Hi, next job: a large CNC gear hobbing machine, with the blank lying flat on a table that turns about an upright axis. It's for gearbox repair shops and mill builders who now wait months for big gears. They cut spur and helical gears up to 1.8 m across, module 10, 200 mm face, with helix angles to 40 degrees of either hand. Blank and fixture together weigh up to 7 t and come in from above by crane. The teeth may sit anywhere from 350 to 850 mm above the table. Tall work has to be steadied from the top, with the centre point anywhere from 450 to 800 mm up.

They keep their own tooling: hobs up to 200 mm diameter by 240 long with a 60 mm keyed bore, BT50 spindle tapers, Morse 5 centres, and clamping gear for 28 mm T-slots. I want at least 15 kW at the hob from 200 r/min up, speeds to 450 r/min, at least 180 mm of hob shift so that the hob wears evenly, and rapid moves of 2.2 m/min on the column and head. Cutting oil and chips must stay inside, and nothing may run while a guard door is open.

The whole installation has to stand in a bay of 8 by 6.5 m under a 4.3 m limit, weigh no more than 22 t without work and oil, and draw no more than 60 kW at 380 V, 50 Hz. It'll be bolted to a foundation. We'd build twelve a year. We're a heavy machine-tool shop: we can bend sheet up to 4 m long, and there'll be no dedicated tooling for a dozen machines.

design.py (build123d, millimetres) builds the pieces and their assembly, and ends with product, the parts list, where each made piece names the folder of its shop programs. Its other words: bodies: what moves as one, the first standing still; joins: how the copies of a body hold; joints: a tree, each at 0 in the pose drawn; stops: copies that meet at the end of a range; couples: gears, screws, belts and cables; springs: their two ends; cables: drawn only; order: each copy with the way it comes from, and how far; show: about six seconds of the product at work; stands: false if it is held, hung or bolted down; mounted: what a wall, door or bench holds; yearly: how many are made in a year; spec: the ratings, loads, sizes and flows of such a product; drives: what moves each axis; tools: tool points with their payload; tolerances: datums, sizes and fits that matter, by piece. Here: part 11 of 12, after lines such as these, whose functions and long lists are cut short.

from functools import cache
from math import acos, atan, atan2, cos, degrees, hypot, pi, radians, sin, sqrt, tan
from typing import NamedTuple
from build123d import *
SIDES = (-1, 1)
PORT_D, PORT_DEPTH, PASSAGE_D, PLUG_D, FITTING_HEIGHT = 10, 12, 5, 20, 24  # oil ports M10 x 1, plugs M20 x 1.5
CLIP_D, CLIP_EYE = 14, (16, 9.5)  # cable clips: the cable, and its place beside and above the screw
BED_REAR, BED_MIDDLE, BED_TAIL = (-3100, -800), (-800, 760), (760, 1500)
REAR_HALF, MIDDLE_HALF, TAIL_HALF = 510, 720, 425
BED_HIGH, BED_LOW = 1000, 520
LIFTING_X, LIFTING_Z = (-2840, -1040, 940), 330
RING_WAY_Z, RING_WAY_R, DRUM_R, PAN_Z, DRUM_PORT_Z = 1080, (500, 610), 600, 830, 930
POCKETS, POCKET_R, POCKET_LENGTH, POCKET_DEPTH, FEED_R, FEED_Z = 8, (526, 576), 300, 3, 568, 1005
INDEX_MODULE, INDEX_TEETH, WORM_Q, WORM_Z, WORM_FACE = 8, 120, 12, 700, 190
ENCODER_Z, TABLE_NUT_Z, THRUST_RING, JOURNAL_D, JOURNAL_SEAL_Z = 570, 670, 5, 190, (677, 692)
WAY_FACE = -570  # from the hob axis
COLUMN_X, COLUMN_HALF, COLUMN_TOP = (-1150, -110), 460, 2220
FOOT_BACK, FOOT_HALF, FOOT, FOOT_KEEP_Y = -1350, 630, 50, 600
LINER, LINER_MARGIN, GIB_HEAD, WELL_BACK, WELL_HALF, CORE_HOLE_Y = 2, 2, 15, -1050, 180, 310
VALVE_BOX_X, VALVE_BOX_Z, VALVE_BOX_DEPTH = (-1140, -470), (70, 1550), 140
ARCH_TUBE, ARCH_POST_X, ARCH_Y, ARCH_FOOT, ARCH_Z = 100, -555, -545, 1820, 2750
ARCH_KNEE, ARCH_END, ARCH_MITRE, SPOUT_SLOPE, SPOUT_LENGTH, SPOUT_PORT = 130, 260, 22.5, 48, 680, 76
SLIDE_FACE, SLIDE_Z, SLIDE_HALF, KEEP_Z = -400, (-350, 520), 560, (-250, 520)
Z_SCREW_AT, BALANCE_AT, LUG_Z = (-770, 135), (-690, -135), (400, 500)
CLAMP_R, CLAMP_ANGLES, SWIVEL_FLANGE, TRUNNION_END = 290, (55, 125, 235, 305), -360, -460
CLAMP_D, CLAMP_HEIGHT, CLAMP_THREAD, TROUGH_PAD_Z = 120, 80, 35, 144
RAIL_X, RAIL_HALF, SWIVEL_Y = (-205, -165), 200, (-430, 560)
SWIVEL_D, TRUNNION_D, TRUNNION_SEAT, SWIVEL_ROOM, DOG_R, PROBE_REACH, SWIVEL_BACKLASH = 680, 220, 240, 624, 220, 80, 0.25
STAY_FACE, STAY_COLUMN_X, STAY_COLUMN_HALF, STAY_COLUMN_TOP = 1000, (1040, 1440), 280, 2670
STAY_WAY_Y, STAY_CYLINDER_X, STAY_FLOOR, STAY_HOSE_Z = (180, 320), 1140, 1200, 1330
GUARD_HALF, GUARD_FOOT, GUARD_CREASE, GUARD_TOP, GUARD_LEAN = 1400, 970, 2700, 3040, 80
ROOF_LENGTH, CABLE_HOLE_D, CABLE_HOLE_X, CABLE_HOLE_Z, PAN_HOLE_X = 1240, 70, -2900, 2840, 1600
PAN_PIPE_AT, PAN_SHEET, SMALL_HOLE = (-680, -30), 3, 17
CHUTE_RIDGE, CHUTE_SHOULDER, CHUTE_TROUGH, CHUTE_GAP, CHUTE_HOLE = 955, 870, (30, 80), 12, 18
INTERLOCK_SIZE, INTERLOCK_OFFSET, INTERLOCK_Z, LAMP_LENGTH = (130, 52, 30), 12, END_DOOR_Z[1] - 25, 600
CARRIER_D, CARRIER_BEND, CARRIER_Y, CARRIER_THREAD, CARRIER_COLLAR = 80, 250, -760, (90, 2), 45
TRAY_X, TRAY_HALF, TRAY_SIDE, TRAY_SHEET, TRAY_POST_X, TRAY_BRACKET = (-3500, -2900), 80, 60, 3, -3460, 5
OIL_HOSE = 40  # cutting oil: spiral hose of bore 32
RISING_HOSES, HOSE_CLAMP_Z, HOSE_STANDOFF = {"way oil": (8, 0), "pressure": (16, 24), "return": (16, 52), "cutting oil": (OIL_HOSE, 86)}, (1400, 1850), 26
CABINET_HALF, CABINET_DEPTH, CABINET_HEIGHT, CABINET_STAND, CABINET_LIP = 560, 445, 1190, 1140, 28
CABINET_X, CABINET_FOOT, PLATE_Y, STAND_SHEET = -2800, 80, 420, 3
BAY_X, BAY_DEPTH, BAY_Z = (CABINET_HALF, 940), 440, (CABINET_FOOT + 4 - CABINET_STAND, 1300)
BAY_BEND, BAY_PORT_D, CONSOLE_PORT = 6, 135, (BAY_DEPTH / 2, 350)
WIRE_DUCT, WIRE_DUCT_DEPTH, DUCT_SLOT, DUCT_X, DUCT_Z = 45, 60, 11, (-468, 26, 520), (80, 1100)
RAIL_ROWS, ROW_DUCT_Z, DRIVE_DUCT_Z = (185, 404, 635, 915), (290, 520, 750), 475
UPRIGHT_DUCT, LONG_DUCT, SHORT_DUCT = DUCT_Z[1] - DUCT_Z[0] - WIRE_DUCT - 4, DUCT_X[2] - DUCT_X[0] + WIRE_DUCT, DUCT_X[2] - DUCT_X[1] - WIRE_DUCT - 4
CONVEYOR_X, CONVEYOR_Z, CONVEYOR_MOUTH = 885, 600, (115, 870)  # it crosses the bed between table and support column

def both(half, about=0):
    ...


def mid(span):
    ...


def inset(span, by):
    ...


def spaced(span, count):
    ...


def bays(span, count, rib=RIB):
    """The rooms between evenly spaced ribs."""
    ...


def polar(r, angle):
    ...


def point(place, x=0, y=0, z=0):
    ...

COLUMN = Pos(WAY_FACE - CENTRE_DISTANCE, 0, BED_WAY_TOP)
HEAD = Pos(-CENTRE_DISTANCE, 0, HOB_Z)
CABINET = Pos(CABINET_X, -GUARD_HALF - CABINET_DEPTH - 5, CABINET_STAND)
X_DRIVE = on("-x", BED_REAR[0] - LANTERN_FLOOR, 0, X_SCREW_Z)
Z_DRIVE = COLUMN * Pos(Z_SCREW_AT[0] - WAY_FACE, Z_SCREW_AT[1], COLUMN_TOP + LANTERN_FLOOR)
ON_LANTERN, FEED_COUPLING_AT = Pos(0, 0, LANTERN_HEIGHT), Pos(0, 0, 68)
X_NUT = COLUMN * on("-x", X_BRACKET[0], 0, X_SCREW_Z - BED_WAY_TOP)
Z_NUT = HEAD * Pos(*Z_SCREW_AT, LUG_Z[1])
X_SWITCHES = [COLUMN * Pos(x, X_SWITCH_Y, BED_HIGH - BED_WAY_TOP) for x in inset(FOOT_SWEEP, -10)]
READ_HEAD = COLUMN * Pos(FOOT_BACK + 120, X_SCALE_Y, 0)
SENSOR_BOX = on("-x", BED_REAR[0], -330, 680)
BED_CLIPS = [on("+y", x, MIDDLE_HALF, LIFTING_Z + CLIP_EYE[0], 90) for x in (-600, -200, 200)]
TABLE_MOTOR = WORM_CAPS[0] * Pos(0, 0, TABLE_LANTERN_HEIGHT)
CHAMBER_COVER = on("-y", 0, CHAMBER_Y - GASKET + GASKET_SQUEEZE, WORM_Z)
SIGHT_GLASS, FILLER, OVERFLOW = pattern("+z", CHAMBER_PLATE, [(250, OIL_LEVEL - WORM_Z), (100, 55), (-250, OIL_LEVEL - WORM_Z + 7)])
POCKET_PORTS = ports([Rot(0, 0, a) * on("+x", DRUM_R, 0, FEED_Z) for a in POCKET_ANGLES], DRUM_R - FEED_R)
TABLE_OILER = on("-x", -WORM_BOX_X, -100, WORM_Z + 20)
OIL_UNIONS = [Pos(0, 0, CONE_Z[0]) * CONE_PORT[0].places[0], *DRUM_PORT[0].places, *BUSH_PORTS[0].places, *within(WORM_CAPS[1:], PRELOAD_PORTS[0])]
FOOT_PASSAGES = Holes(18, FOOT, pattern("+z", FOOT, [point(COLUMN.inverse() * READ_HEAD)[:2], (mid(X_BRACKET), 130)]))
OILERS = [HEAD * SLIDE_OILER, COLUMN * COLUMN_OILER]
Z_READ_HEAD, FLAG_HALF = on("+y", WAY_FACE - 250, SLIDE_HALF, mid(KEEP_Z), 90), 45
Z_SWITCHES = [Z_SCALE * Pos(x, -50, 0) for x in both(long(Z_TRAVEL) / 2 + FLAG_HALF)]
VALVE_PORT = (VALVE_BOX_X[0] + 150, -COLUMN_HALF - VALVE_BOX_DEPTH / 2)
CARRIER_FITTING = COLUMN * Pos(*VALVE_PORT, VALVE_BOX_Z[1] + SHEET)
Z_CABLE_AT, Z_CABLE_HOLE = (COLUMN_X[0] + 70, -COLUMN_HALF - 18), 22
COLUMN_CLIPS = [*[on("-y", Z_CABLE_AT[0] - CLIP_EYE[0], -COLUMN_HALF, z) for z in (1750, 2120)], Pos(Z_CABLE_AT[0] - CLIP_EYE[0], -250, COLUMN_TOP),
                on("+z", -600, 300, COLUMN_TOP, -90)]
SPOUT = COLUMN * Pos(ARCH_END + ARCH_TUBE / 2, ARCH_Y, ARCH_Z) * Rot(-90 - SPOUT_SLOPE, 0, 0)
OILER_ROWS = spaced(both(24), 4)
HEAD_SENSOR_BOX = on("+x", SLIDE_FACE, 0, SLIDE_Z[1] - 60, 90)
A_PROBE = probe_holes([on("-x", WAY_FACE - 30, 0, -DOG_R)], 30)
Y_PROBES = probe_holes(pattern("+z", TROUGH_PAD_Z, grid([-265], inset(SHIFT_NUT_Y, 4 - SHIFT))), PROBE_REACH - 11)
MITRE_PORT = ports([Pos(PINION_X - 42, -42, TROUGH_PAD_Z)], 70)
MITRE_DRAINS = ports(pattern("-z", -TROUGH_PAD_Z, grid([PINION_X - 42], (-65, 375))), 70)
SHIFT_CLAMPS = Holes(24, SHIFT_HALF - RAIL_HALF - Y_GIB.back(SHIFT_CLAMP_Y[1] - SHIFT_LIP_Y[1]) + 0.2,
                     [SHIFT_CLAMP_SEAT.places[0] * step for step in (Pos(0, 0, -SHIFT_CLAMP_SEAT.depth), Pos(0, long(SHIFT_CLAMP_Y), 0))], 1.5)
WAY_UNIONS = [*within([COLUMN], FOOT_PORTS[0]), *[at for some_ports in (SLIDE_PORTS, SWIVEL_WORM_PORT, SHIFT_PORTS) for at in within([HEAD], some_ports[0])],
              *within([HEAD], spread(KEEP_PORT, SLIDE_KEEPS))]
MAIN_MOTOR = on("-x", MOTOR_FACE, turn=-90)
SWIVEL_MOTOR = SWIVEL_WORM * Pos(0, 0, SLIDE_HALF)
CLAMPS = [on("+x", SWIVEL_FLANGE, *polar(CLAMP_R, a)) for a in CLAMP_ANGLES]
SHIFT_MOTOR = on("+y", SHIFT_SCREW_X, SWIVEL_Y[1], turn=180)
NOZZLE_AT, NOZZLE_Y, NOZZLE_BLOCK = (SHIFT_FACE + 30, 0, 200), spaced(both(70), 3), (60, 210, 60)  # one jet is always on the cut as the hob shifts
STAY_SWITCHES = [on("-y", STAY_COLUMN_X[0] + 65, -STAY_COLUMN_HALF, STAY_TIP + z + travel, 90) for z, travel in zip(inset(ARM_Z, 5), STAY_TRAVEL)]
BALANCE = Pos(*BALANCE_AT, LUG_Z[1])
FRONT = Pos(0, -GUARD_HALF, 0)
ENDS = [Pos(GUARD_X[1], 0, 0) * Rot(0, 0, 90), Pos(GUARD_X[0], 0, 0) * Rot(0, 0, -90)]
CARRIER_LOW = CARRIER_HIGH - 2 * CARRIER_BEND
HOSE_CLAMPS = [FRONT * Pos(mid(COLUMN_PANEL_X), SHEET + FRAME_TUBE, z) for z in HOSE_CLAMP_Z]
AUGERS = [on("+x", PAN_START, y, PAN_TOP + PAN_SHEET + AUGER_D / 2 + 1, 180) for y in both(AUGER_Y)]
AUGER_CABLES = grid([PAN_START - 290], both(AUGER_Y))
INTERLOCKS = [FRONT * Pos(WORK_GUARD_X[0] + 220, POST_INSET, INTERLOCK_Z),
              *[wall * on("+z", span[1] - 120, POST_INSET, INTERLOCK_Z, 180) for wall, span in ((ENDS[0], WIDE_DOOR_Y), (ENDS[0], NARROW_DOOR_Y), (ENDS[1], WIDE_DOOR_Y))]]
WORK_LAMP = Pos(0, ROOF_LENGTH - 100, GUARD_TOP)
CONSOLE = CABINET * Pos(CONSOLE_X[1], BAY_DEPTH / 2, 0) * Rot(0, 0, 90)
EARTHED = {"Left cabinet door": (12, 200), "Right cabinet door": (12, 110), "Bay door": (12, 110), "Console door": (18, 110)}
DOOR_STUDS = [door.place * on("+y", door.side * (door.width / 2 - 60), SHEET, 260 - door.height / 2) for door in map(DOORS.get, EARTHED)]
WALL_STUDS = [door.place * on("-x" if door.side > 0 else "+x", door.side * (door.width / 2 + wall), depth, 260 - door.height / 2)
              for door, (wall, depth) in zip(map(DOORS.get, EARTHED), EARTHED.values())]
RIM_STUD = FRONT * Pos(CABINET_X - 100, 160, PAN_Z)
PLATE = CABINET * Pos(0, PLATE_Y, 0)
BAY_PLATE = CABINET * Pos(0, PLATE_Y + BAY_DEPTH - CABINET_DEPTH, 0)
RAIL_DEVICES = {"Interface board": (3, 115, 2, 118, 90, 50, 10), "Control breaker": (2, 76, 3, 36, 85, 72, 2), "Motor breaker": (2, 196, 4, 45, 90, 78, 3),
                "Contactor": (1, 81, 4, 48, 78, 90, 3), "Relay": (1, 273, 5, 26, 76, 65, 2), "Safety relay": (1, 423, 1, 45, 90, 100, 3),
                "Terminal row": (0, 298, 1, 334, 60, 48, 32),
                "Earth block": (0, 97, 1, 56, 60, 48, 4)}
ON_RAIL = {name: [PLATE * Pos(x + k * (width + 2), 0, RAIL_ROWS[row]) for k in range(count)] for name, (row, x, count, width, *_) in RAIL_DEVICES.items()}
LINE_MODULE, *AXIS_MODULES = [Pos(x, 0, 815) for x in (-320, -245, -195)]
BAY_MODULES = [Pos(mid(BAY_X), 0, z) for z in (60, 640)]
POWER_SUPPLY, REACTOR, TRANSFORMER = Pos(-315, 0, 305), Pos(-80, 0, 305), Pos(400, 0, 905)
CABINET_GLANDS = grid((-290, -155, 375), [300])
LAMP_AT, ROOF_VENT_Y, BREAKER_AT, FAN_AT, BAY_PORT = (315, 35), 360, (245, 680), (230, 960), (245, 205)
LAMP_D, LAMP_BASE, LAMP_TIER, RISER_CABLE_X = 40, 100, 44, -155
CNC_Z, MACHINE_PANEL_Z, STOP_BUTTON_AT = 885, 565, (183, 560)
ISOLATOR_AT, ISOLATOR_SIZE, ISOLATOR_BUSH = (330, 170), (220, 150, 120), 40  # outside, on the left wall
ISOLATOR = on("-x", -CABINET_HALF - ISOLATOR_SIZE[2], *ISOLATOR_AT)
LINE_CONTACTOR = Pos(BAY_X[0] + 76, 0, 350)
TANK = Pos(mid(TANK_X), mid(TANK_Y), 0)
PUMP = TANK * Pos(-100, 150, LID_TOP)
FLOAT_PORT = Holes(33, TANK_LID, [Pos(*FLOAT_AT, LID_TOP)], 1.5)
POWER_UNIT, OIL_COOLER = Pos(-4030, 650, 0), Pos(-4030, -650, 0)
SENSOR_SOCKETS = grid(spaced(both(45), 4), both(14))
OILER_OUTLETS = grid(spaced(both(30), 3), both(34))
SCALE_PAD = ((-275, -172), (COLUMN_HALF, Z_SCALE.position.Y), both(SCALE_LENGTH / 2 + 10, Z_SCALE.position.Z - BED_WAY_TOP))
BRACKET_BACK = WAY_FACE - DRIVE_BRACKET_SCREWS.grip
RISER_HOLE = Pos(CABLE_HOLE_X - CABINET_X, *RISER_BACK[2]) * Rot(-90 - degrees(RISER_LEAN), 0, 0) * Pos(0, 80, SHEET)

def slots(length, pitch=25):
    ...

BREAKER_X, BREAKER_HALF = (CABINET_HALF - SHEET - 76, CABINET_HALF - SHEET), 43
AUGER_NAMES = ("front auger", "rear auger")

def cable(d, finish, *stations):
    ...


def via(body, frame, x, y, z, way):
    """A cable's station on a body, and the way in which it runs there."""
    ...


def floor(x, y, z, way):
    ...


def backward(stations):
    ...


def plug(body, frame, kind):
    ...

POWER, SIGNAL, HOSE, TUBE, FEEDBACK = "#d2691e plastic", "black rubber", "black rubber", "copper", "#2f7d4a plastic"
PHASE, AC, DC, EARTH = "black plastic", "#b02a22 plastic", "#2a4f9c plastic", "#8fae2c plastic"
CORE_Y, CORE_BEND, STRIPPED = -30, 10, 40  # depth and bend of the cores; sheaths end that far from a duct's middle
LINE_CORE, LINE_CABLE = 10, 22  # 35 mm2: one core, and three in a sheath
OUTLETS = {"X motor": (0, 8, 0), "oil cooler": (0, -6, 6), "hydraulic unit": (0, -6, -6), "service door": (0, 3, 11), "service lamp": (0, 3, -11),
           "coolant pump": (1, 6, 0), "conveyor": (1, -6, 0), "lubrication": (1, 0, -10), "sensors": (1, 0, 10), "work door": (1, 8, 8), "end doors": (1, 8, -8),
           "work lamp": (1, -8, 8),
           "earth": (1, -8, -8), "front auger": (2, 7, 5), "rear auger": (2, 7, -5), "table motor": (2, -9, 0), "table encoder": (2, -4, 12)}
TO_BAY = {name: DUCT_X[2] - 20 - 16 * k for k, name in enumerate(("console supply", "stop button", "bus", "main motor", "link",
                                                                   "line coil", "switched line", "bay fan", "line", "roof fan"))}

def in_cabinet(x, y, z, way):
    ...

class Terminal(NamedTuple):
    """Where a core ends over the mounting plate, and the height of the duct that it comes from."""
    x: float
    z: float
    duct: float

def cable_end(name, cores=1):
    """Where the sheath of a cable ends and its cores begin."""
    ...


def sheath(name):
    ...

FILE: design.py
def outlet(name):
    """From the lower wiring duct through a gland, and out at the back of the stand."""
    gland, dx, dy = OUTLETS[name]
    x, y = CABINET_GLANDS[gland]
    return [sheath(name), *[in_cabinet(x + dx, y + dy, z, "-z") for z in (16, -40)], in_cabinet(x + dx, CABINET_DEPTH + 40, dy - 560, "+y")]


def to_bay(name):
    """From the lower wiring duct through the port in the cabinet's side."""
    row, place = divmod(list(TO_BAY).index(name), 5)
    y, z = BAY_PORT[0] + 40 - 20 * place, BAY_PORT[1] + 28 * row
    return [sheath(name), in_cabinet(TO_BAY[name], y, 3 * STRIPPED, "+z"), *[in_cabinet(x, y, z, "+x") for x in both(10, CABINET_HALF)]]


def to_console(name, dy):
    y, z = CONSOLE_PORT[0] + dy, CONSOLE_PORT[1]
    return [*to_bay(name), *[in_cabinet(x, y, z, "+x") for x in (BAY_X[0] + 110, BAY_X[1] + 20)]]


def from_isolator(dz):
    """Through the isolator's bush into the cabinet."""
    return [in_cabinet(x, ISOLATOR_AT[0], ISOLATOR_AT[1] + dz, "+x") for x in both(20, -CABINET_HALF)]


def at_line_contactor(y, z):
    return via("frame", BAY_PLATE * LINE_CONTACTOR, 0, y, z, "-z" if z > 0 else "+z")


def to_auger(k):
    """Up through the guard's floor to the motor's terminal box."""
    return [*[floor(*AUGER_CABLES[k], z, "+z") for z in both(40, PAN_Z)], *[via("frame", AUGERS[k], 52, 0, z, "+z") for z in (-230, -170)]]


def up_guard(name, end):
    """Into the front rim, along it to one end of the guards, and up the corner."""
    out, side = outlet(name), SIDES[end]
    x = out[-1][1][0]
    return [*out, *[via("frame", FRONT, x, 230, z, "+z") for z in both(60, PAN_Z)], via("frame", FRONT, x - side * 150, 60, GUARD_FOOT - 50, ("+x", "-x")[end]),
            via("frame", ENDS[end], side * (GUARD_HALF - 60), 250, GUARD_FOOT - 24, "-y"),
            via("frame", ENDS[end], side * (GUARD_HALF - 110), 190, GUARD_FOOT - 24, ("+x", "-x")[end]),
            *[via("frame", ENDS[end], side * (GUARD_HALF - 170), y, z, "+z")
              for y, z in ((170, GUARD_FOOT - 15), (170, GUARD_FOOT + 30), (50, GUARD_FOOT + 230), (50, INTERLOCK_Z - 90))]]


def at_switch(k, side, way):
    """A station at one end of a door switch, and one clear of the post beside it."""
    return [via("frame", INTERLOCKS[k] * Rot(0, 0, 180 * (k > 0)), side * x, y, -INTERLOCK_SIZE[2] / 2, way) for x, y in ((140, 28), (INTERLOCK_SIZE[0] / 2, 0))]


def to_end_door(name, end, k):
    way = ("+x", "-x")[end]
    return [*up_guard(name, end), via("frame", ENDS[end], SIDES[end] * (GUARD_HALF - 250), 50, INTERLOCK_Z - 10, way), *at_switch(k, SIDES[end], way)]


def to_lamp(name, end):
    x = SIDES[end] * (GUARD_HALF - 300)
    return [*up_guard(name, end), via("frame", ENDS[end], x, 50, GUARD_TOP - 120, "+z"),
            *[via("frame", ENDS[end], x, y, GUARD_TOP - 6, "+y") for y in (160, ROOF_LENGTH - 200)],
            via("frame", ENDS[end] * WORK_LAMP, SIDES[end] * LAMP_LENGTH / 2, 0, -20, ("+x", "-x")[end])]


# Each line's place in the carrier: outward in its bends, and sideways
LANES = {"cutting oil": (12, 0), "column power": (-20, 4), "column control": (-6, 23), "pressure": (-18, -17), "return": (-3, -24), "way oil": (10, -25),
         "X read head": (9, 25), "Z read head": (17, 23)}


def along_carrier(out=0, side=0):
    """From the clamp along the tray, round the rolling bend, and down into the valve box."""
    y, r, bend = CARRIER_Y + side, CARRIER_BEND + out, TRAY_X[1] - 210
    return [*[floor(x, y, CARRIER_LOW - out, "-x") for x in (TRAY_X[1] - 10, bend)], floor(bend - r, y, CARRIER_LOW + CARRIER_BEND, "+z"),
            via("column", CARRIER_FITTING, -CARRIER_BEND, side, CARRIER_COLLAR + r, "+x"),
            *[via("column", CARRIER_FITTING, out, side, z, "-z") for z in (CARRIER_COLLAR, 0)]]


def to_manifold(name):
    out, side = LANES[name]
    return [*along_carrier(out, side), via("column", COLUMN, VALVE_PORT[0] + out, side - COLUMN_HALF - 33, 1210, "-z")]


def rising_hose(name, *stations):
    """From its source past the rim, up the clamps on the guard's post, and through the carrier."""
    d, x = RISING_HOSES[name]
    return cable(d, HOSE, *stations, via("frame", HOSE_CLAMPS[0], x, 220, PAN_Z - HOSE_CLAMP_Z[0], "+z"),
                 *[via("frame", clamp, x, HOSE_STANDOFF, 0, "+z") for clamp in HOSE_CLAMPS],
                 floor(TRAY_X[1] + 200 + x, CARRIER_Y - CARRIER_BEND, CARRIER_LOW - 60, "+y"), *to_manifold(name))


def clipped(body, place, way):
    return via(body, place, CLIP_EYE[0], 0, CLIP_EYE[1], way)


def to_column(name, dx):
    """Through a gland in the cabinet's roof, up the riser, by a drip loop through the guard, and through the carrier."""
    x, (hole_x, hole_y, hole_z) = RISER_CABLE_X + dx + 50 * (dx > 0), point(RISER_HOLE)
    return [in_cabinet(x, 160, CABINET_HEIGHT - 55, "-y"), in_cabinet(x, 50, CABINET_HEIGHT + 30, "+z"),
            in_cabinet(x, 52, CABINET_HEIGHT + 170, "+z"), via("frame", CABINET * RISER_HOLE, dx, 100, -58, "-y"), in_cabinet(hole_x + dx, hole_y, hole_z, "+y"),
            in_cabinet(hole_x + dx, hole_y + 190, CABLE_HOLE_Z - CABINET_STAND - 15, "+y"),
            floor(CABLE_HOLE_X + dx, -1300, CABLE_HOLE_Z, "+y"),
            floor(TRAY_X[1] + 200 + dx, CARRIER_Y - 150, CARRIER_LOW + 200, "-z"), *to_manifold(name)]


def through_arch(out, side, bend=70):
    """From the valve box up the arch's post, and out of its spout; the line's place is outward in its bend into the spout, and sideways."""
    _, dy, dz = point(Rot(*SPOUT.orientation), y=side, z=-out)
    x, y, z = ARCH_POST_X - dz, ARCH_Y + dy, ARCH_Z + dz
    return [via("column", COLUMN, -635 - dz, -COLUMN_HALF - 35 + dy, 1210, "+z"), via("column", COLUMN, x, y, VALVE_BOX_Z[1] - 40, "+z"),
            via("column", COLUMN, x, y, ARCH_Z - 210, "+z"), via("column", COLUMN, ARCH_POST_X + 210, y, z, "+x"),
            via("column", COLUMN, ARCH_END + ARCH_TUBE / 2 - bend, y, z, "+x"), *[via("column", SPOUT, 10 + out, side, along, "+z") for along in (bend, SPOUT_LENGTH)]]


def bow(x, y):
    """The slack in which a line hangs from the spout, for the head's lowest place at full swivel."""
    return on_slide(x, y, 930, "-z")


def duct_slots(z, x):
    """The places of the slots in the duct at that height, in the half of the plate in which x lies."""
    length, middle = (LONG_DUCT, mid(DUCT_X[::2])) if z in DUCT_Z else (SHORT_DUCT, mid(DUCT_X[1:] if x > DUCT_X[1] else DUCT_X[:2]))
    return [middle + slot for slot in slots(length)]


def nearest(places, to):
    return min(places, key=lambda place: abs(place - to))


def core(d, colour, start, end):
    """A single core from terminal to terminal; it changes ducts through the middle upright."""
    legs = []
    for x, z, duct in (start, end):
        slot, lane = nearest(duct_slots(duct, x), x), duct if duct in DUCT_Z else mid(DUCT_Z) + nearest(slots(UPRIGHT_DUCT), duct - mid(DUCT_Z))
        mouth = duct + (WIRE_DUCT / 2 + 2) * (1 if z > duct else -1)
        legs.append([(slot, mouth), (slot, lane), *[(nearest(duct_slots(DUCT_Z[0], x), DUCT_X[1]), lane)] * (start.duct != end.duct)])
    corners = [Vector(x, CORE_Y, z) for x, z in legs[0] + legs[1][::-1]]
    runs = [(a, b, (b - a).normalized()) for a, b in zip(corners, corners[1:]) if a != b]
    stations = [(Vector(start.x, CORE_Y, start.z), runs[0][2])]
    for a, b, way in runs:
        ends = [p if p in (corners[0], corners[-1]) else p + way * inward for p, inward in ((a, CORE_BEND), (b, -CORE_BEND))]
        stations += [(p, way) for p in ends]
    stations.append((Vector(end.x, CORE_Y, end.z), runs[-1][2]))
    return cable(d, colour, *[["frame", point(PLATE, *p), list(way)] for p, way in stations])


def cores(d, colour, starts, *ends):
    """Core by core from one row of terminals to each of the others."""
    return [core(d, colour, a, b) for row in ends for a, b in zip(starts, row)]


def terminals(place, width, height, count, duct):
    """The terminals along that edge of a unit on the mounting plate which faces the duct."""
    x, _, z = place.position
    return [Terminal(x + mid(xs), z + (height if duct > z else -height) / 2, duct) for xs in bays(both(width / 2), count, 0)]


def poles(name, k, edge):
    row, _, _, width, height, _, count = RAIL_DEVICES[name]
    return terminals(PLATE.inverse() * ON_RAIL[name][k - 1], width, height, count, (DUCT_Z[0], *ROW_DUCT_Z, DUCT_Z[1])[row + edge])


def upper(name, k=1):
    return poles(name, k, 1)


def lower(name, k=1):
    return poles(name, k, 0)


def door_strap(name, door, wall):
    """It hangs in a loop, so that the door opens fully."""
    a, b = (Vector(point(stud, z=45)) for stud in (door, wall))
    loop = ["frame", point(Pos((a + b) / 2), z=-130), point(Pos((b - a).normalized()))]
    return cable(4, EARTH, via(name.lower(), door, 0, 0, 16, "+z"), loop, via("frame", wall, 0, 0, 16, "-z"))


FEED = [Terminal(x, RAIL_ROWS[2] + 30, ROW_DUCT_Z[2]) for x in duct_slots(ROW_DUCT_Z[2], DUCT_X[2])[-3:]]
REACTOR_IN, REACTOR_OUT = (terminals(REACTOR, 48, 228, 3, duct) for duct in (DUCT_Z[0], DRIVE_DUCT_Z))
LINE_POWER, LINE_CONTROL = (terminals(LINE_MODULE, 90, 380, 5, duct) for duct in (DRIVE_DUCT_Z, DUCT_Z[1]))
AXIS_POWER, AXIS_CONTROL = ([end for module in AXIS_MODULES for end in terminals(module, 48, 380, count, duct)] for count, duct in ((6, DRIVE_DUCT_Z), (1, DUCT_Z[1])))
SUPPLY, WINDINGS = terminals(POWER_SUPPLY, 90, 230, 5, DUCT_Z[0]), terminals(TRANSFORMER, 70, 140, 4, ROW_DUCT_Z[2])
# The terminal row from the left: cable, and its cores
MOTOR_CABLES, SAFETY_CHAIN = ("hydraulic unit", "coolant pump", "oil cooler", "conveyor"), ("stop button", "work door", "end doors", "service door")
ROW = {**dict.fromkeys(MOTOR_CABLES, 3), "stop button": 2, "console supply": 2, "work door": 2, "work lamp": 2, "end doors": 2, "sensors": 8, "service door": 2}


def row_of(name, edge=upper):
    start = sum(list(ROW.values())[:list(ROW).index(name)])
    return edge("Terminal row")[start:start + ROW[name]]


WIRING = [
    # 380 V: main breaker, line contactor in the bay, line reactor, line module; its 600 V link; the motor modules' outputs
    *[cable(LINE_CORE, PHASE, in_cabinet(mid(BREAKER_X), y, BREAKER_AT[1] + BREAKER_HALF, "+z"), in_cabinet(end.x + 20, BREAKER_AT[0] + 60, BREAKER_AT[1] + 80, "+y"),
            via("frame", PLATE, end.x, CORE_Y - 50, end.z, "-z"),
            via("frame", PLATE, end.x, CORE_Y, end.z, "+z")) for y, end in zip(spaced(both(25, BREAKER_AT[0]), 3), FEED)],
    *cores(LINE_CORE, PHASE, FEED + cable_end("switched line", 3), cable_end("line", 3) + REACTOR_IN),
    *cores(LINE_CORE, PHASE, REACTOR_OUT, LINE_POWER),
    *cores(7, PHASE, LINE_POWER[3:], cable_end("link", 2)),
    *[cable(7, PHASE, via("frame", PLATE * a, 10, y, 190, "+z"), via("frame", PLATE * b, -10, y, 190, "-z")) for a, b in zip((LINE_MODULE, *AXIS_MODULES), AXIS_MODULES)
      for y in (-110, -130)],
    *cores(4, POWER, AXIS_POWER, cable_end("X motor", 3) + cable_end("column power", 9)),
    *cores(6, POWER, cable_end("main motor", 3), cable_end("column power", 3)),
    # 380 V: looped from breaker to breaker, then contactor, terminals and cable of each pump
    *cores(4, PHASE, FEED, upper("Motor breaker", 4)),
    *[wire for k in (2, 3, 4) for wire in cores(4, PHASE, upper("Motor breaker", k), upper("Motor breaker", k - 1))],
    *[wire for k, name in enumerate(MOTOR_CABLES, 1) for wire in cores(3, PHASE, lower("Motor breaker", k) + lower("Contactor", k),
                                                                       upper("Contactor", k) + row_of(name))],
    *[wire for name in ROW for wire in cores(4 if name == "console supply" else 3, PHASE if name in MOTOR_CABLES else DC,
                                             row_of(name, lower), cable_end(name, ROW[name]))],
    *cores(3, PHASE, row_of("hydraulic unit", lower), cable_end("lubrication", 3)),
    *cores(3, PHASE, row_of("conveyor", lower), *[cable_end(name, 3) for name in AUGER_NAMES]),
    # 220 V: breaker, transformer, breaker, power supply and fans
    *cores(3, PHASE, upper("Motor breaker"), upper("Control breaker")),
    *cores(3, PHASE, lower("Control breaker"), WINDINGS),
    *cores(3, AC, WINDINGS[2:], upper("Control breaker", 2)),
    *cores(3, AC, lower("Control breaker", 2), SUPPLY, *[cable_end(name, 2) for name in ("fan", "bay fan", "roof fan", "column power")]),
    # 24 V: breaker, then drives, boards, safety relay and console
    *cores(4, DC, SUPPLY[3:], upper("Control breaker", 3)),
    *cores(4, DC, lower("Control breaker", 3), LINE_CONTROL, upper("Interface board"), upper("Safety relay"), row_of("console supply")),
    *cores(3, DC, upper("Interface board")[:2], upper("Interface board", 2)),
    # The safety chain, in series; the relay's contacts hold the line contactor, and enable the drives and the first board's outputs
    *cores(3, DC, [lower("Safety relay")[0], *[row_of(name)[1] for name in SAFETY_CHAIN]], [*[row_of(name)[0] for name in SAFETY_CHAIN], lower("Safety relay")[1]]),
    *cores(3, DC, lower("Safety relay")[2:], LINE_CONTROL[2:], upper("Interface board")[2:]),
    *cores(3, DC, upper("Safety relay")[1:], cable_end("line coil", 2)),
    # Outputs: relays for the contactors' coils and the lamps, valves, stack lamp, guard locks. Inputs: sensors
    *cores(3, DC, lower("Interface board"), [end for k in range(1, 6) for end in upper("Relay", k)]),
    *[wire for k in range(1, 5) for wire in cores(3, DC, lower("Relay", k), [end._replace(x=end.x + 8) for end in lower("Contactor", k)])],
    *cores(3, DC, lower("Relay", 5) + row_of("work lamp", lower), row_of("work lamp") + cable_end("service lamp", 2)),
    *cores(3, DC, upper("Interface board")[3:] + upper("Interface board", 2)[6:], cable_end("column control", 7) + cable_end("stack lamp", 4)),
    *cores(3, DC, upper("Interface board", 2)[4:6], *[cable_end(name, 2) for name in SAFETY_CHAIN[1:]]),
    *cores(3, DC, lower("Interface board", 2), row_of("sensors")),
    # Bus from the CNC, table encoder
    *cores(6, FEEDBACK, cable_end("bus") + LINE_CONTROL[4:] + cable_end("table encoder"), LINE_CONTROL[3:4] + upper("Interface board", 2)[3:4] + AXIS_CONTROL),
    # Earth: mains, power supply, guards, cabinet, and each door
    *cores(6, EARTH, lower("Earth block")[1:], SUPPLY[2:3] + cable_end("earth")),
    cable(7, EARTH, via("frame", ON_RAIL["Earth block"][0], -21, CORE_Y, -30, "-z"), via("frame", PLATE, 76, -60, DUCT_Z[0] + 45, "-y"),
          *[via("frame", PLATE, x, ISOLATOR_AT[0] - PLATE_Y, DUCT_Z[0] + 45, "-x") for x in (30, -400)], *backward(from_isolator(-11))),
    cable(6, EARTH, *outlet("earth"), via("frame", RIM_STUD, -40, 70, 0, "+z"), via("frame", RIM_STUD, -20, 35, 60, "-y"), via("frame", RIM_STUD, 0, 0, 16, "-z")),
    cable(6, EARTH, via("frame", ON_RAIL["Earth block"][0], 20, CORE_Y, -30, "-z"), via("frame", PLATE, 60, -80, DUCT_Z[0] + 45, "-y"),
          via("frame", PLATE, 0, -80, 8, "-x"),
          via("frame", PLATE, DUCT_X[0], -80, 8, "-x"), via("frame", WALL_STUDS[0], 0, 0, 16, "-z")),
    *map(door_strap, EARTHED, DOOR_STUDS, WALL_STUDS),
]


def union(k):
    return via("frame", OIL_UNIONS[k - 1], 0, 0, FITTING_HEIGHT, "-z")


def tee(k, side):
    return via("frame", POCKET_PORTS[0].places[k % POCKETS], 0, side * 18, FITTING_HEIGHT - 8, "+y")


def round_drum(angle, z, way="+y"):
    return via("frame", Rot(0, 0, angle), DRUM_R + FITTING_HEIGHT - 8, 0, z, way)


def oiler(k, way):
    return via("frame", TABLE_OILER, *OILER_OUTLETS[k], 18, way)


def socket(k):
    return via("frame", SENSOR_BOX, *SENSOR_SOCKETS[k], 34, "-z")


def along_bed(k, start):
    """Along the foot of the bed's front, from x = start to a socket of the sensor box."""
    y = -MIDDLE_HALF - 150 - 7 * k
    return [floor(start, y, 3, "-x"), floor(BED_REAR[0] + 100, y, 3, "-x"), floor(BED_REAR[0] - 140 - 7 * k, -480, 420, "+z"), socket(k)]


def on_column(x, y, z, way):
    return via("column", COLUMN, x, y, z, way)


def on_slide(x, y, z, way, body="axial slide"):
    return via(body, HEAD, x, y, z, way)


def out_of_valve_box(dy, dz):
    """From the manifold down the valve box, and out of its rear side."""
    y, z = VALVE_PORT[1] + dy, VALVE_BOX_Z[0] + 200 + dz
    return [on_column(VALVE_PORT[0] - dz, VALVE_PORT[1] + 35 + dy, 1090, "-z"), on_column(VALVE_PORT[0] - 60, y, z, "-x"), on_column(VALVE_BOX_X[0] - 10, y, z, "-x")]


def metered(k, side, row):
    """An outlet of the distributor on the axial slide or on the column."""
    return via(("axial slide", "column")[k], OILERS[k], side * 48, OILER_ROWS[row + 1], 20, "+x" if side > 0 else "-x")


def way_union(k, body):
    return via(body, WAY_UNIONS[k - 1], 0, 0, FITTING_HEIGHT, "-z")


def head_socket(k):
    return via("axial slide", HEAD * HEAD_SENSOR_BOX, *SENSOR_SOCKETS[k], 34, "-z")


def clamp_port(k, side, way):
    return via("swivel body", HEAD * CLAMPS[k], 0, side * CLAMP_D / 2, 25, way)


PASSAGE = (LIFTING_X[1], LIFTING_Z)

# Supply: 380 V, three phases and earth, 50 Hz, 95 A from the works' mains, 4 x 35 mm2, to the isolator outside the cabinet, and on to the main breaker, 100 A.
# Line contactor, line reactor and line module, 600 V link: motor modules for main and table motor, axis module 1 for X and Z motor, axis module 2 for Y and
#   swivel motor; one hybrid cable each (power, brake 24 V, encoder), those on the column by way of the cable carrier and the valve box.
# Motor breakers and contactors, 380 V: hydraulic unit 6.5 A, coolant pump 2.6 A, oil cooler 4 A, conveyor 1.1 A with two augers of 0.3 A, lubrication 0.8 A.
#   The breakers are set to 7.3 A (hydraulic unit and lubrication), 2.6 A (pump), 4 A (cooler) and 1.7 A (conveyor and augers).
# Control transformer, 220 V 4.5 A, between the C10 and the D4 breaker: the fans of cabinet, bay and motor well, and the power supply.
# Power supply, 24 V 20 A, by the C20 breaker and 4 mm2: CNC, machine panel, and through the interface boards the relays, the three lamps, the four valves on the column,
#   and the solenoids of the four guard locks, which free the doors once all drives report standstill.
# Safety relay, 24 V: stop buttons on console, hand wheel and inside both ends, and the guard locks' contacts;
#   it takes the torque off the drives and drops line contactor, brakes, pump contactors and valves.
# Oil at 70 bar, with return: workstay, worm preload, and by carrier and valve box counterbalance, swivel clamps, shift clamps, and the mitres' jet and scavenging.
# Cutting oil at 2 bar: three nozzles.
# Sensor box, 24 V, one trunk cable to the interface boards: X and workstay limit switches, the table's oil pressure switch, the tank's float switch.
# Column's control cable, 24 V: Z limit switches, and by the head sensor box the A and Y limit switches.
# Encoders, 5 V from their axis modules: table encoder through the bed, X and Z read heads by way of the valve box.
# Lubricating oil at 20 bar: table distributor, to the three worm bushes, the ring way's eight pockets and the cone bush; back from the sump's overflow.
#   By the valve box to two metering distributors: X ways and X nut; Z ways, Z nut, swivel worm and shift ways.
CABLES = [
    # Mains
    cable(28, SIGNAL, *[via("frame", CABINET * ISOLATOR, x, 0, -ISOLATOR_SIZE[2] / 2, "-x") for x in (-ISOLATOR_SIZE[0] / 2 - 28, -1100)],
          floor(CABINET_X - CABINET_HALF - ISOLATOR_SIZE[2] / 2, -1400, 14, "-z")),
    cable(LINE_CABLE, SIGNAL, *from_isolator(4), in_cabinet(-460, 240, 110, "-y"), *[in_cabinet(x, 140, 20, "+x") for x in both(360)],
          *[in_cabinet(mid(BREAKER_X), 140, z, "+z") for z in (160, 420)], in_cabinet(mid(BREAKER_X), BREAKER_AT[0], BREAKER_AT[1] - BREAKER_HALF, "+z")),
    cable(LINE_CABLE, SIGNAL, *to_bay("line"), *[in_cabinet(BAY_X[0] + 70, 250, z, "+z") for z in (300, 410)], at_line_contactor(-55, 55)),
    cable(LINE_CABLE, SIGNAL, *to_bay("switched line"), at_line_contactor(-90, -55)),
    cable(6, SIGNAL, *to_bay("line coil"), at_line_contactor(-130, -30)),
    # X motor, table motor
    cable(14, POWER, *outlet("X motor"), floor(-3100, -850, 300, "+y"), floor(-3500, -300, 500, "+y"), floor(-3545, 260, 720, "+z"),
          plug("frame", X_DRIVE * ON_LANTERN, "feed")),
    cable(CLIP_D, SIGNAL, via("frame", BAY_PLATE * BAY_MODULES[0], -74, -150, 100, "-x"), in_cabinet(CABINET_HALF - 10, BAY_PORT[0], BAY_PORT[1] - 40, "-x"),
          *outlet("table motor")[1:],
          floor(-1700, -900, 7, "+x"), floor(PASSAGE[0], -580, PASSAGE[1], "+y"), floor(PASSAGE[0], 560, PASSAGE[1], "+y"),
          floor(BED_MIDDLE[0] - 50, MIDDLE_HALF + CLIP_EYE[1], PASSAGE[1], "+x"),
          *[clipped("frame", at, "-y") for at in BED_CLIPS], plug("frame", TABLE_MOTOR, "table")),
    # Oil cooler, hydraulic unit, coolant pump, conveyor, augers, lubrication unit
    cable(9, SIGNAL, *outlet("oil cooler"), floor(-3400, -900, 300, "-x"), via("frame", OIL_COOLER, 250, -100, 300, "-x")),
    cable(9, SIGNAL, *outlet("hydraulic unit"), floor(-3400, -700, 60, "+y"), floor(-3700, 200, 200, "+y"), via("frame", POWER_UNIT, 0, -350, 750, "+y"),
          via("frame", POWER_UNIT, 0, -100, 800, "+y")),
    cable(9, SIGNAL, *outlet("coolant pump"), floor(-1700, -880, 5, "+x"), floor(PASSAGE[0] - 20, -580, PASSAGE[1], "+y"), floor(PASSAGE[0] - 20, 620, PASSAGE[1], "+y"),
          floor(-600, 1500, 10, "+y"), floor(700, 2750, 10, "+x"),
          floor(1500, 2780, 500, "+z"), via("frame", PUMP, 0, 110, 225, "-y")),
    cable(9, SIGNAL, *outlet("conveyor"), floor(-1700, -865, 5, "+x"), floor(PASSAGE[0] - 32, -580, PASSAGE[1], "+y"), floor(PASSAGE[0] - 32, 620, PASSAGE[1], "+y"),
          floor(-620, 1500, 10, "+y"), floor(CONVEYOR_X - 630, 2980, 10, "+x"),
          floor(CONVEYOR_X - 330, 2980, 1175, "+z")),
    cable(7, SIGNAL, *outlet("front auger"), *to_auger(0)),
    cable(7, SIGNAL, *outlet("rear auger"), *[floor(LIFTING_X[0], y, LIFTING_Z, "+y") for y in both(580)], *to_auger(1)),
    cable(7, SIGNAL, *outlet("lubrication")[:3], in_cabinet(-120, 230, BAY_Z[0] + 460, "+x")),
    # To the column: the round carrier, and in it power, control, and the X and Z read heads
    cable(CARRIER_D, "black plastic", *along_carrier()),
    cable(24, SIGNAL, sheath("column power"), *to_column("column power", -14)),
    cable(16, SIGNAL, sheath("column control"), *to_column("column control", 12)),
    *[cable(6, FEEDBACK, via("frame", PLATE * module, 0, -200, 190, "+z"), *to_column(axis + " read head", dx)) for module, axis, dx in zip(AXIS_MODULES, "XZ", (1, 24))],
    # Z motor, main motor, swivel motor, shift motor
    cable(CLIP_D, SIGNAL, on_column(VALVE_PORT[0] - 30, Z_CABLE_AT[1], 1180, "-x"), *[on_column(*Z_CABLE_AT, z, "+z") for z in (1260, VALVE_BOX_Z[1] + 20)],
          *[clipped("column", COLUMN * at, "+y") for at in COLUMN_CLIPS[:2]], on_column(*Z_CABLE_AT, COLUMN_TOP, "+z"),
          on_column(Z_CABLE_AT[0], Z_CABLE_AT[1] + 70, COLUMN_TOP + 70, "+y"),
          *[clipped("column", COLUMN * at, "+y") for at in COLUMN_CLIPS[2:]], on_column(Z_SCREW_AT[0] - WAY_FACE, 330, COLUMN_TOP + 300, "+z"),
          plug("column", Z_DRIVE * ON_LANTERN, "feed")),
    cable(20, POWER, via("column", COLUMN, VALVE_PORT[0], VALVE_PORT[1] + 20, 1090, "-z"),
          via("column", COLUMN, VALVE_PORT[0] - 60, VALVE_PORT[1], VALVE_BOX_Z[0] + 200, "-x"),
          via("column", COLUMN, COLUMN_X[0] - 20, VALVE_PORT[1], VALVE_BOX_Z[0] + 200, "-x"),
          via("column", COLUMN, COLUMN_X[0] - 20, -310, VALVE_BOX_Z[0] + 200, "+x"), via("column", COLUMN, -760, -200, 200, "+y"),
          via("column", COLUMN, -930, -155, 330, "+z"), via("column", COLUMN, -930, -155, 1250, "+z"),
          plug("swivel body", HEAD * MAIN_MOTOR, "main")),
    cable(14, SIGNAL, via("column", COLUMN, -615, -COLUMN_HALF - 35, 1090, "-z"), via("column", COLUMN, VALVE_BOX_X[1] - 10, VALVE_PORT[1], VALVE_BOX_Z[0] + 200, "+x"),
          on_column(-330, -720, 130, "-y"), on_column(-300, -920, 400, "+z"),
          plug("axial slide", HEAD * SWIVEL_MOTOR, "feed")),
    cable(12, POWER, *through_arch(9, -29), bow(-190, 820), on_slide(-190, 250, 450, "-z", "swivel body"), on_slide(-220, 420, 280, "+y", "swivel body"),
          plug("swivel body", HEAD * SHIFT_MOTOR, "shift")),
    # Cutting oil: pump to valve box, valve box to nozzle
    rising_hose("cutting oil", via("frame", PUMP, 0, -100, 45, "-y"), floor(1500, 1950, 950, "-y"), floor(1500, 1700, 600, "-z"), floor(1500, 1350, OIL_HOSE / 2, "-y"),
                *[floor(x, 1000, OIL_HOSE / 2, "-x") for x in (1150, -2900)], *[floor(-3250, y, OIL_HOSE / 2, "-y") for y in (650, -600)]),
    cable(OIL_HOSE, HOSE, *through_arch(16, 0, 125), bow(-88, 650), via("shift slide", HEAD, NOZZLE_AT[0] - 8, 0, NOZZLE_AT[2] + 30, "-z")),
    # Hydraulic oil: valve box, swivel clamps, workstay, worm preload
    *[rising_hose(name, via("frame", POWER_UNIT, 270, y, 580, "+x"), floor(y - 3420, 500, 300, "-z"), floor(y - 3300, 150, 8, "-y"), floor(y - 3200, -600, 8, "-y"))
      for name, y in (("pressure", -140), ("return", -100))],
    cable(10, HOSE, *through_arch(-4, 27), bow(-350, 760),
          via("swivel body", HEAD, SWIVEL_FLANGE + 30, polar(CLAMP_R, CLAMP_ANGLES[0])[0], polar(CLAMP_R, CLAMP_ANGLES[0])[1] + CLAMP_D / 2, "-z")),
    *[cable(12, HOSE, via("frame", POWER_UNIT, 270, 100 + y, 580, "+x"), floor(-3300, 900 + y, 20, "+x"), floor(1300, 900 + y, 20, "+x"),
            floor(PAN_HOLE_X, y, 600, "+z"), floor(PAN_HOLE_X, y, 1100, "+z"),
            floor(STAY_COLUMN_X[1], y, STAY_HOSE_Z, "-x"), floor(1245, y, STAY_HOSE_Z, "-x"), *[floor(1212, y, h, "+z") for h in rise],
            floor(STAY_CYLINDER_X + 44, y, STAY_FLOOR + z, "-x"))
      for y, z, rise in ((-16, 60, ()), (16, 570, (STAY_HOSE_Z + 45, STAY_FLOOR + 535)))],
    *[cable(10, HOSE, via("frame", POWER_UNIT, 270, y, 580, "+x"), floor(-3000, 660 + y, 500, "+x"), floor(-780, 540 + y, 680, "+x"), union(k))
      for k, y in ((6, 0), (7, 30))],
    *[cable(22, HOSE, via("frame", POWER_UNIT, x, -250, 200, "-y"), via("frame", OIL_COOLER, x, 230, 200, "-y")) for x in both(80)],
    # Lubricating oil: supply and return, worm bushes, ring main, cone bush
    cable(10, HOSE, in_cabinet(70, 200, BAY_Z[0] + 480, "+y"), floor(-2400, -1100, 560, "+x"), floor(-900, -640, 640, "+x"),
          floor(-740, -330, 690, "+y"), oiler(0, "+y")),
    cable(22, HOSE, via("frame", CHAMBER_COVER * OVERFLOW, 0, 0, 35, "+z"), floor(-600, -950, 600, "-x"), floor(-2400, -1130, 440, "-x"),
          in_cabinet(90, 320, BAY_Z[0] + 290, "-y")),
    cable(6, TUBE, oiler(2, "-y"), floor(-690, -190, WORM_Z + 10, "-y"), union(4)),
    cable(6, TUBE, oiler(3, "+y"), floor(-646, 120, WORM_Z + 20, "+y"), floor(-690, 205, WORM_Z + 5, "+y"), union(5)),
    cable(6, TUBE, oiler(4, "-y"), floor(-646, -620, WORM_Z + 50, "-y"), floor(-646, -690, 680, "-z"), floor(-560, -690, BED_LOW + 4, "+x"),
          floor(560, -690, BED_LOW + 4, "+x"),
          floor(646, -690, 630, "+z"), floor(646, -620, WORM_Z, "+y"), floor(690, -270, WORM_Z, "+y"), union(3)),
    cable(6, TUBE, oiler(5, "+y"), floor(*PAN_PIPE_AT, PAN_Z - 30, "+z"), floor(*PAN_PIPE_AT, CHUTE_RIDGE + 5, "+z"), round_drum(194, FEED_Z),
          tee(POCKETS // 2, -1)),
    *[cable(6, TUBE, tee(k, 1), round_drum((k + 1) * 360 / POCKETS, FEED_Z), tee(k + 1, -1)) for k in range(POCKETS // 2, 3 * POCKETS // 2 - 1)],
    cable(6, TUBE, tee(POCKETS // 2 - 1, 1), round_drum(162, FEED_Z - 20, "-z"), *[round_drum(angle, FEED_Z - 40, "-y") for angle in (158, 135, 112)],
          floor(-40, DRUM_R + 60, DRUM_PORT_Z, "+x"), union(2)),
    cable(5, TUBE, floor(0, DRUM_R - 8, DRUM_PORT_Z, "-y"), floor(0, 540, DRUM_PORT_Z - 40, "-z"), floor(0, 540, 630, "-z"), floor(0, 490, 585, "-y"), floor(0, 280, 585, "-y"),
          floor(0, 230, 630, "+z"), floor(0, 230, PAN_Z + 20, "+z"), union(1)),
    # Sensors of bed, table, workstay and tank, and their trunk cable
    cable(5, SIGNAL, via("frame", X_SWITCHES[0], 0, -30, 24, "-y"), floor(BED_REAR[0], -330, BED_HIGH + 12, "-x"), floor(BED_REAR[0] - 80, -330, 850, "-z"), socket(7)),

    cable(5, SIGNAL, via("frame", X_SWITCHES[1], 0, -30, 24, "-y"), *[floor(x, -370, BED_HIGH + 3, "-x") for x in (-1000, BED_REAR[0])],
          floor(BED_REAR[0] - 80, -360, 850, "-z"), socket(6)),
    cable(5, SIGNAL, via("frame", TABLE_OILER, 0, 0, 82, "+z"), floor(-765, -200, 640, "-y"), floor(-765, -720, BED_LOW + 10, "-y"), *along_bed(0, -1000)),
    *[cable(5, SIGNAL, via("frame", switch, 0, -30, 24, "-y"), floor(1300 + 8 * k, -STAY_COLUMN_HALF - 4, switch.position.Z - 150, "-z"),
            floor(1400, -STAY_COLUMN_HALF - 4, 1400 + 8 * k, "+x"),
            *[floor(PAN_HOLE_X + 20, 6 * k - 9, z, "-z") for z in (1100, 600)], *along_bed(k, 1300)) for k, switch in enumerate(STAY_SWITCHES, 1)],
    cable(5, SIGNAL, via("frame", TANK * FLOAT_PORT.places[0], 0, 0, 30, "+z"), floor(1790, 2640, 970, "+y"), floor(1790, 2720, 800, "-z"), floor(1500, 2720, 3, "-x"),
          floor(650, 2720, 3, "-x"), floor(-580, 1500, 3, "-y"),
          *[floor(PASSAGE[0] + 25, y, PASSAGE[1], "-y") for y in (620, -580)], *along_bed(3, -1400)),
    cable(8, SIGNAL, via("frame", SENSOR_BOX, -78, 0, 11, "-x"), floor(-3100, -800, 380, "-y"), *backward(outlet("sensors"))),
    # Table encoder, X read head
    cable(6, SIGNAL, *outlet("table encoder"), floor(-1700, -1000, 3, "+x"), floor(-240, -1000, 3, "+x"), *[floor(0, y, 3, "+y") for y in (-760, -300)],
          floor(0, -120, 200, "+z"), floor(0, -120, ENCODER_Z, "+z")),
    cable(6, FEEDBACK, via("column", READ_HEAD, 0, 0, 0, "+z"), via("column", READ_HEAD, 0, 0, 2 * FOOT, "+z"),
          via("column", COLUMN, VALVE_BOX_X[0] - 30, VALVE_PORT[1], VALVE_BOX_Z[0] + 187, "+x"),
          via("column", COLUMN, VALVE_PORT[0] + 25, VALVE_PORT[1] + 20, 1090, "+z")),
    # Counterbalance, release line from swivel clamp to swivel clamp, shift clamps
    cable(16, HOSE, *out_of_valve_box(0, 21), on_column(COLUMN_X[0] - 20, -CORE_HOLE_Y, VALVE_BOX_Z[0] + 230, "+x"), on_column(-600, -200, 250, "+y"),
          on_column(-400, -165, 420, "+z"),
          on_column(-400, -165, 900, "+z"), via("axial slide", HEAD * BALANCE, -47.5, 0, -140, "+x")),
    cable(6, TUBE, clamp_port(0, -1, "-y"), clamp_port(1, 1, "-y")),
    cable(6, TUBE, clamp_port(1, -1, "-y"), *[via("swivel body", HEAD * Rot(angle, 0, 0), SWIVEL_FLANGE - 10, SWIVEL_D / 2 + 12, 0, "+z") for angle in (155, 180, 205)],
          clamp_port(2, -1, "+y")),
    cable(6, TUBE, clamp_port(2, 1, "+y"), clamp_port(3, -1, "+y")),
    cable(10, HOSE, *through_arch(15, 29), bow(-150, 520), *[via("shift slide", HEAD * SHIFT_CLAMPS.places[0], 0, 0, z, "-z") for z in (200, 34)]),
    cable(6, TUBE, *[via("shift slide", HEAD * clamp, 0, -side * 18, 11, "+y") for side, clamp in zip(SIDES, SHIFT_CLAMPS.places)]),
    # The mitres' jet, and the scavenge lines from both ends of their trough
    cable(8, HOSE, *through_arch(5, 28), bow(-250, 500), *[via("swivel body", HEAD * MITRE_PORT[0].places[0], 0, 0, z, "-z") for z in (300, FITTING_HEIGHT)]),
    *[cable(8, HOSE, *through_arch(*lane), bow(-290 - 12 * k, 860 + 20 * k), on_slide(-290 - 12 * k, 290, 420, "-z", "swivel body"),
            *[on_slide(SWIVEL_FLANGE + 20, SWIVEL_Y[1] + 30 + 10 * k, z, "-z", "swivel body") for z in (100, -170)],
            *[on_slide(drain.position.X, y, -260 - 10 * k, "-y", "swivel body") for y in (SWIVEL_Y[1] - 70, drain.position.Y + 90)],
            via("swivel body", HEAD * drain, 0, 0, FITTING_HEIGHT, "-z"))
      for k, (lane, drain) in enumerate(zip(((-1, -26), (-9, -27)), MITRE_DRAINS[0].places))],
    # Way oil: supplies, X ways and nut, Z ways and nut, swivel worm, shift ways
    rising_hose("way oil", in_cabinet(50, 200, BAY_Z[0] + 480, "+y")),
    cable(8, HOSE, *out_of_valve_box(-20, 0), on_column(COLUMN_X[0] - 90, -300, 380, "+y"), via("column", OILERS[1], 0, 55, 20, "-y")),
    cable(8, HOSE, on_column(-640, -COLUMN_HALF - 35, 1090, "-z"), on_column(VALVE_BOX_X[1] - 10, VALVE_PORT[1], VALVE_BOX_Z[0] + 185, "+x"),
          on_column(-370, -680, 140, "-y"), on_column(-340, -800, 320, "+z"), on_slide(-820, -640, 110, "+z"), via("axial slide", OILERS[0], 0, 55, 20, "-y")),
    *[cable(6, TUBE, metered(1, -s, 0), on_column(COLUMN_X[0] - 70, s * 420, 140, way), way_union(k, "column")) for k, s, way in ((1, -1, "-y"), (2, 1, "+y"))],
    cable(6, TUBE, metered(1, -1, -1), *[via("column", COLUMN * FOOT_PASSAGES.places[1], 0, 0, z, "-z") for z in (10, -2 * FOOT)],
          via("column", X_NUT, 0, 62.5, 9, "-y")),
    cable(6, TUBE, metered(0, 1, 1), *[on_slide(-570, -572, z, "+z") for z in (100, 395)], on_slide(-500, -572, 430, "+x"), on_slide(-445, -520, 430, "+y"),
          way_union(3, "axial slide")),
    cable(6, TUBE, metered(0, 1, 0), *[on_slide(-577, -580, z, "+z") for z in (120, 440)], on_slide(-490, -575, 505, "+x"),
          *[on_slide(SLIDE_FACE + 6, y, 505, "+y") for y in both(360)], way_union(4, "axial slide")),
    cable(6, TUBE, metered(0, 1, -1), on_slide(-567, -582, 380, "+z"), on_slide(-500, -575, 418, "+x"), *[on_slide(SLIDE_FACE + 6, y, 418, "+y") for y in (-360, -140)],
          way_union(5, "axial slide")),
    cable(6, TUBE, metered(0, -1, 1), on_slide(-660, -566, 480, "+z"), on_slide(-540, -570, 575, "+x"), on_slide(-490, -400, 575, "+y"), on_slide(-600, 60, 570, "-x"),
          via("axial slide", Z_NUT, 62.5, 0, 9, "-x")),
    cable(8, HOSE, metered(0, -1, 0), on_slide(-670, -576, 480, "+z"), on_slide(-540, -585, 600, "+x"), on_slide(-30, -140, 330, "-z", "shift slide"),
          way_union(7, "shift slide")),
    cable(8, HOSE, metered(0, -1, -1), on_slide(-660, -570, -280, "-z"), on_slide(-540, -575, -400, "+x"), on_slide(-400, -300, -420, "+y"),
          on_slide(-30, -140, -300, "+z", "shift slide"), way_union(6, "shift slide")),
    cable(6, TUBE, metered(0, -1, 2), on_slide(-720, -615, 130, "+z"), way_union(8, "axial slide")),
    cable(6, TUBE, metered(0, 1, 2), *[on_slide(-580, -590, z, "+z") for z in (130, 450)], on_slide(-490, -585, 513, "+x"),
          *[on_slide(SLIDE_FACE + 6, y, 513, "+y") for y in both(360)], on_slide(-490, 575, 513, "-x"), *[on_slide(-580, 575, z, "-z") for z in (430, 150)],
          on_slide(-650, 625, 65, "-x"), way_union(9, "axial slide")),
    # Z limit switches and read head; A and Y limit switches, and their trunk cable
    *[cable(5, SIGNAL, via("column", switch, 0, -30, 24, "-y"), on_column(-158, COLUMN_HALF + 40, z + 110 * s, "+z" if s < 0 else "-z"),
            on_column(-185, COLUMN_HALF + 8, z, "-x"), on_column(COLUMN_X[0] + 60, COLUMN_HALF + 4, 440 - 10 * s, "-x"),
            on_column(COLUMN_X[0] - 4, 0, 440 - 10 * s, "-y"), *backward(out_of_valve_box(20, 4 * s)))
      for s, switch, z in zip(SIDES, Z_SWITCHES, inset(SCALE_PAD[2], -30)[::-1])],
    cable(6, FEEDBACK, *through_arch(-16, -24), bow(-480, 820), via("axial slide", HEAD * Z_READ_HEAD, -120, 0, 70, "+x"),
          via("axial slide", HEAD * Z_READ_HEAD, 0, 0, 0, "-z")),
    cable(5, SIGNAL, via("axial slide", HEAD * A_PROBE[0].places[0], 0, 0, 26, "+z"), on_slide(BRACKET_BACK - 5, -70, -DOG_R, "-y"),
          *[on_slide(BRACKET_BACK - 5, -245, z, "+z") for z in (-120, 520)], on_slide(-440, -60, 575, "+x"), head_socket(1)),
    *[cable(5, SIGNAL, via("swivel body", HEAD * probe, 0, 0, 26, "+z"), on_slide(-215, y, z, "+z", "swivel body"), on_slide(-305, 10 * k, z, "-z"), head_socket(k))
      for k, y, z, probe in zip((4, 6), (140, 190), (520, 590), Y_PROBES[0].places)],
    cable(8, SIGNAL, *through_arch(-13, 25), bow(-350, 300), on_slide(-370, -180, 560, "-z"), via("axial slide", HEAD * HEAD_SENSOR_BOX, -78, 0, 11, "+x")),
    # The link to the two motor modules in the bay, and the main motor's power back to the ducts
    cable(20, POWER, *to_bay("link"), via("frame", BAY_PLATE * BAY_MODULES[0], -74, -200, 150, "+x")),
    cable(20, POWER, *[via("frame", BAY_PLATE * module, 20, -110, z, "+z") for module, z in zip(BAY_MODULES, (190, -190))]),
    cable(16, POWER, *to_bay("main motor"), in_cabinet(BAY_X[0] + 70, 225, 270, "+z"), via("frame", BAY_PLATE * BAY_MODULES[1], -50, -110, -190, "+z")),
    # Console: CNC, machine panel, stop button, hand wheel
    cable(10, SIGNAL, *to_console("console supply", 12), via("frame", CONSOLE, -60, 90, CNC_Z - 120, "-y")),
    cable(6, FEEDBACK, *to_console("bus", -12), via("frame", CONSOLE, -100, 90, CNC_Z - 120, "-y")),
    cable(6, SIGNAL, *to_console("stop button", 0), via("frame", CONSOLE, STOP_BUTTON_AT[0], 45, STOP_BUTTON_AT[1], "-y")),
    cable(8, SIGNAL, via("frame", CONSOLE, 60, 90, CNC_Z - 150, "+y"), via("frame", CONSOLE, 60, 50, MACHINE_PANEL_Z, "-y")),
